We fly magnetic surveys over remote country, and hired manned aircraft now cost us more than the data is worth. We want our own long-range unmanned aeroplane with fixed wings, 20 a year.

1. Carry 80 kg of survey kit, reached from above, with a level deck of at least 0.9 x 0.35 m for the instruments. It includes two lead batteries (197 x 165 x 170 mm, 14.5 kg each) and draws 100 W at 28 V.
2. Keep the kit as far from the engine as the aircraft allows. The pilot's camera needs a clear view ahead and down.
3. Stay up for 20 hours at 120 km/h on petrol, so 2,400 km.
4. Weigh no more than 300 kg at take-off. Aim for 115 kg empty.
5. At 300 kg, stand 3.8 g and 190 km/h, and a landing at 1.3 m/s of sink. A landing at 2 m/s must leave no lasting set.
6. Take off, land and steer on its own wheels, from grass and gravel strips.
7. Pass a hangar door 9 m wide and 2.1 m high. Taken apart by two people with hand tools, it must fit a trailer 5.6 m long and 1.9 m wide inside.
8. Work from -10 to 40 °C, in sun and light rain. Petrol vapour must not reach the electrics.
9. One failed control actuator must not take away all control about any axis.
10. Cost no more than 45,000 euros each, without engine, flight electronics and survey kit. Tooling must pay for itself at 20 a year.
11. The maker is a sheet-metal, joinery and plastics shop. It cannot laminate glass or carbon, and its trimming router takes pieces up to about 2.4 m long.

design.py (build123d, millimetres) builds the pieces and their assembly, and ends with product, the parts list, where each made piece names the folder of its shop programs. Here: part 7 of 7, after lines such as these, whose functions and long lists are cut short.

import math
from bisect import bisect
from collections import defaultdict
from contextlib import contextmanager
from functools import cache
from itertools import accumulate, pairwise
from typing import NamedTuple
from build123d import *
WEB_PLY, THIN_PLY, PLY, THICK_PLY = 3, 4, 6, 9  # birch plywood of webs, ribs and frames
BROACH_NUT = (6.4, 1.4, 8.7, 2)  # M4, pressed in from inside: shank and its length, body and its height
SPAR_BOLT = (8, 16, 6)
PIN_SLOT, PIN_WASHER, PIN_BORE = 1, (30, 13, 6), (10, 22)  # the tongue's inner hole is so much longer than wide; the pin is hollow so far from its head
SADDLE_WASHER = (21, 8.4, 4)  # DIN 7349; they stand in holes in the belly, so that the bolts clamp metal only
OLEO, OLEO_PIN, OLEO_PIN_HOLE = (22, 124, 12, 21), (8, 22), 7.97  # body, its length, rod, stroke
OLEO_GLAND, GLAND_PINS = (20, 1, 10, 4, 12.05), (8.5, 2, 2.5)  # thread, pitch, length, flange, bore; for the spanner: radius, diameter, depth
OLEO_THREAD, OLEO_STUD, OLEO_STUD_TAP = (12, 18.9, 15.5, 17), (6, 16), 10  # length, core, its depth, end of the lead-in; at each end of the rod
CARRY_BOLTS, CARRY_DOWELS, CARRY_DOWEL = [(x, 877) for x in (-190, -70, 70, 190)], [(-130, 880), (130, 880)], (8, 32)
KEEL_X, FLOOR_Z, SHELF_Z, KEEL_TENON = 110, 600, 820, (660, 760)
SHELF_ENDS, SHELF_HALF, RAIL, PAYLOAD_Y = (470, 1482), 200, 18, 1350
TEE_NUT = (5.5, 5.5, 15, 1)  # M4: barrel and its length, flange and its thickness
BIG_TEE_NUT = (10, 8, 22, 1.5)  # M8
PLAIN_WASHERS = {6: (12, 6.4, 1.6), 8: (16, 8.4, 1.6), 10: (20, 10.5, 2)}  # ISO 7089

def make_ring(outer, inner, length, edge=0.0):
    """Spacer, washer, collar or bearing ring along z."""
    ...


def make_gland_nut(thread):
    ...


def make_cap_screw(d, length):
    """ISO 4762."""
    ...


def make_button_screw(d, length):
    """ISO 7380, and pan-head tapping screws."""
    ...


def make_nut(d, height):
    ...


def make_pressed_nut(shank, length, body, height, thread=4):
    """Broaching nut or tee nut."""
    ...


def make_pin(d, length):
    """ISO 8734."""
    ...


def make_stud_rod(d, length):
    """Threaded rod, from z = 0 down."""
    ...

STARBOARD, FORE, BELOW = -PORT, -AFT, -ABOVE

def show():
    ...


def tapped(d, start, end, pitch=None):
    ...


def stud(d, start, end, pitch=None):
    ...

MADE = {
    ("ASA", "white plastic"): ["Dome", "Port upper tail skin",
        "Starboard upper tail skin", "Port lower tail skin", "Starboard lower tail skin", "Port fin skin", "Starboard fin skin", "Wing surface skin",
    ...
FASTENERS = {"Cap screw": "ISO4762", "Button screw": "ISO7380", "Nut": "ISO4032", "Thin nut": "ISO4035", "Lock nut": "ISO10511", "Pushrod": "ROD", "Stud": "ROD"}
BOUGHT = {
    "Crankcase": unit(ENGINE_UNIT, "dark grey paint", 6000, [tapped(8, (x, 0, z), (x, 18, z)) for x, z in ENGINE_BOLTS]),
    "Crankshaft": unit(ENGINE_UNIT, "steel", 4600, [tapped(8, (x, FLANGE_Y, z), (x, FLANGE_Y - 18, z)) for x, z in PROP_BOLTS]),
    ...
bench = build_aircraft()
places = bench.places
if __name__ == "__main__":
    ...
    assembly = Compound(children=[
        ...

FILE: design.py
        *[at * make_gland_nut(16) for at in places["Gland nut M16"]],  # Gland nut M16
        *[at * make_cap_screw(*SPAR_BOLT[:2]) for at in places["Spar bolt"]],  # Spar bolt
        *[at * make_ring(*PLAIN_WASHERS[8]) for at in places["Washer M8"]],  # Washer M8
        *[at * make_ring(15, 5.3, 1.2) for at in places["Large washer M5"]],  # Large washer M5
        *[at * make_ring(18, 6.4, 1.6) for at in places["Large washer M6"]],  # Large washer M6
        *[at * make_ring(13.5, 8.7, 2.5) for at in places["Lock washer M8"]],  # Lock washer M8
        *[at * make_pressed_nut(*TEE_NUT) for at in places["Tee nut"]],  # Tee nut
        *[at * make_pressed_nut(*BIG_TEE_NUT, 8) for at in places["Big tee nut"]],  # Big tee nut
        *[at * make_ring(*PIN_WASHER) for at in places["Pin washer"]],  # Pin washer
        *[at * make_ring(*SADDLE_WASHER) for at in places["Saddle washer"]],  # Saddle washer
        *[at * make_ring(*PLAIN_WASHERS[6]) for at in places["Washer M6"]],  # Washer M6
        *[at * make_ring(*PLAIN_WASHERS[10]) for at in places["Washer M10"]],  # Washer M10
        *[at * make_pin(*CARRY_DOWEL) for at in places["Carry-through dowel"]],  # Carry-through dowel
        *[at * make_pressed_nut(*BROACH_NUT) for at in places["Broach nut"]],  # Broach nut
        *[at * make_pin(*OLEO_PIN) for at in places["Oleo pin"]],  # Oleo pin
        *[at * make_button_screw(3.5, 19) for at in places["Shelf screw"]],  # Shelf screw
        *[at * make_button_screw(3, 6) for at in places["Button screw M3x6"]],  # Button screw M3x6
        *[at * make_button_screw(3, 8) for at in places["Button screw M3x8"]],  # Button screw M3x8
        *[at * make_button_screw(3, 14) for at in places["Button screw M3x14"]],  # Button screw M3x14
        *[at * make_button_screw(4, 8) for at in places["Button screw M4x8"]],  # Button screw M4x8
        *[at * make_button_screw(4, 10) for at in places["Button screw M4x10"]],  # Button screw M4x10
        *[at * make_button_screw(4, 12) for at in places["Button screw M4x12"]],  # Button screw M4x12
        *[at * make_button_screw(4, 16) for at in places["Button screw M4x16"]],  # Button screw M4x16
        *[at * make_button_screw(5, 10) for at in places["Button screw M5x10"]],  # Button screw M5x10
        *[at * make_button_screw(5, 12) for at in places["Button screw M5x12"]],  # Button screw M5x12
        *[at * make_button_screw(5, 14) for at in places["Button screw M5x14"]],  # Button screw M5x14
        *[at * make_button_screw(5, 18) for at in places["Button screw M5x18"]],  # Button screw M5x18
        *[at * make_button_screw(5, 20) for at in places["Button screw M5x20"]],  # Button screw M5x20
        *[at * make_button_screw(6, 20) for at in places["Button screw M6x20"]],  # Button screw M6x20
        *[at * make_button_screw(6, 25) for at in places["Button screw M6x25"]],  # Button screw M6x25
        *[at * make_button_screw(8, 20) for at in places["Button screw M8x20"]],  # Button screw M8x20
        *[at * make_cap_screw(5, 50) for at in places["Cap screw M5x50"]],  # Cap screw M5x50
        *[at * make_cap_screw(5, 55) for at in places["Cap screw M5x55"]],  # Cap screw M5x55
        *[at * make_cap_screw(5, 70) for at in places["Cap screw M5x70"]],  # Cap screw M5x70
        *[at * make_cap_screw(6, 20) for at in places["Cap screw M6x20"]],  # Cap screw M6x20
        *[at * make_cap_screw(6, 25) for at in places["Cap screw M6x25"]],  # Cap screw M6x25
        *[at * make_cap_screw(6, 30) for at in places["Cap screw M6x30"]],  # Cap screw M6x30
        *[at * make_cap_screw(6, 40) for at in places["Cap screw M6x40"]],  # Cap screw M6x40
        *[at * make_cap_screw(6, 65) for at in places["Cap screw M6x65"]],  # Cap screw M6x65
        *[at * make_cap_screw(8, 16) for at in places["Cap screw M8x16"]],  # Cap screw M8x16
        *[at * make_cap_screw(8, 25) for at in places["Cap screw M8x25"]],  # Cap screw M8x25
        *[at * make_cap_screw(8, 45) for at in places["Cap screw M8x45"]],  # Cap screw M8x45
        *[at * make_cap_screw(8, 70) for at in places["Cap screw M8x70"]],  # Cap screw M8x70
        *[at * make_cap_screw(8, 90) for at in places["Cap screw M8x90"]],  # Cap screw M8x90
        *[at * make_nut(3, 3.9) for at in places["Lock nut M3"]],  # Lock nut M3
        *[at * make_nut(5, 6.2) for at in places["Lock nut M5"]],  # Lock nut M5
        *[at * make_nut(6, 7) for at in places["Lock nut M6"]],  # Lock nut M6
        *[at * make_nut(8, 9.2) for at in places["Lock nut M8"]],  # Lock nut M8
        *[at * make_nut(10, 11.4) for at in places["Lock nut M10"]],  # Lock nut M10
        *[at * make_nut(12, 14.4) for at in places["Lock nut M12"]],  # Lock nut M12
        *[at * make_nut(6, 5.2) for at in places["Nut M6"]],  # Nut M6
        *[at * make_nut(5, 2.5) for at in places["Thin nut M5"]],  # Thin nut M5
        *[at * make_nut(6, 3) for at in places["Thin nut M6"]],  # Thin nut M6
        *[at * make_nut(8, 4) for at in places["Thin nut M8"]],  # Thin nut M8
        *[at * make_nut(10, 5) for at in places["Thin nut M10"]],  # Thin nut M10
        *[at * make_stud_rod(5, 57) for at in places["Pushrod M5x57"]],  # Pushrod M5x57
        *[at * make_stud_rod(5, 154) for at in places["Pushrod M5x154"]],  # Pushrod M5x154
        *[at * make_stud_rod(8, 82) for at in places["Pushrod M8x82"]],  # Pushrod M8x82
    ])

    pieces = {name: {"folder": name.lower().replace(" ", "_").replace("-", "_"), "material": material, "finish": finish}
              for (material, finish), names in MADE.items() for name in names} | BOUGHT
    pieces["Oleo body"]["threads"] = [tapped(OLEO_GLAND[0], (0, 0, -OLEO[1]), (0, 0, OLEO_THREAD[0] - OLEO[1]), OLEO_GLAND[1])]
    pieces["Oleo gland"]["threads"] = [stud(OLEO_GLAND[0], (0, 0, 0), (0, 0, 2 * OLEO_GLAND[1] - OLEO_GLAND[2]), OLEO_GLAND[1])]
    for name in places.keys() - pieces.keys():
        kind, size = name.rsplit(" ", 1)
        pieces[name] = {"bought": f"{FASTENERS[kind]} {size}"}
    product = {
        "name": "SinoProbe long-endurance survey UAV",
        "yearly": 20,
        "pieces": {name: pieces[name] for name in places},
        "bodies": dict(bench.bodies),
        **{key: bench.lists[key] for key in ("joins", "joints", "loops", "drives")},
        # 28 V, 43 A: generator (3 x 4 mm2) and regulator to the power board, with the flight battery as the buffer, through its 50 A fuse
        # and one pole of the battery switch (6 mm2). A standby lead from that switch's live stud feeds, through a 2 A fuse, one pole of the key
        # switch on the spine, which sets or resets the latching battery switch; the key's other pole closes, as on a magneto, to stop the engine.
        # So a broken key cable stops nothing, and the battery stays on the bus when the engine stops. Each branch has its own fuse,
        # and each of the six servo branches its own RS-485 line from the autopilot; drivers and encoders are in the servos:
        #   each wing, 15 A: four servos of 3 A peak        inner and outer tail, 7.5 A each: one ruddervator of each side
        #   steering, 7.5 A        throttle, 4 A        brake unit, 3 A        camera, 2 A, with a video cable to the radio
        #   autopilot, 2 A (with altimeter, GNSS antenna, pitot hose)        radio, 2 A (with both whips)        lamp and beacon, 2 A
        #   payload, 10 A: switch box, which charges the two survey batteries (24 V, 15 A fuse) and feeds logger, compensator and counters from them
        #   engine, 5 A: ignition and fuel pump, through a relay that drops when the key leaves "run" or the autopilot lets go
        # 12 V, 40 A: the starter battery, charged by the regulator, through its 60 A fuse, the other pole and the contactor (worked by the
        # autopilot) to the starter, 2 x 6 mm2. Each cable holds its return; the pitot hose has two bores. Plugs and lugs aren't drawn
        "cables": bench.lists["cables"],
        "rolls": {"along": list(FORE), "wheels": bench.lists["wheels"]},
        "balances": True,  # it flies
        "tools": [{"on": "Shelf-1", "at": [0, PAYLOAD_Y, SHELF_Z + PLY], "payload_kg": 80}],
        "order": bench.order,
        "show": show(),
        "spec": {"size": [8100, 5000, 1800], "grams": 153000, "volts": 28},
    }
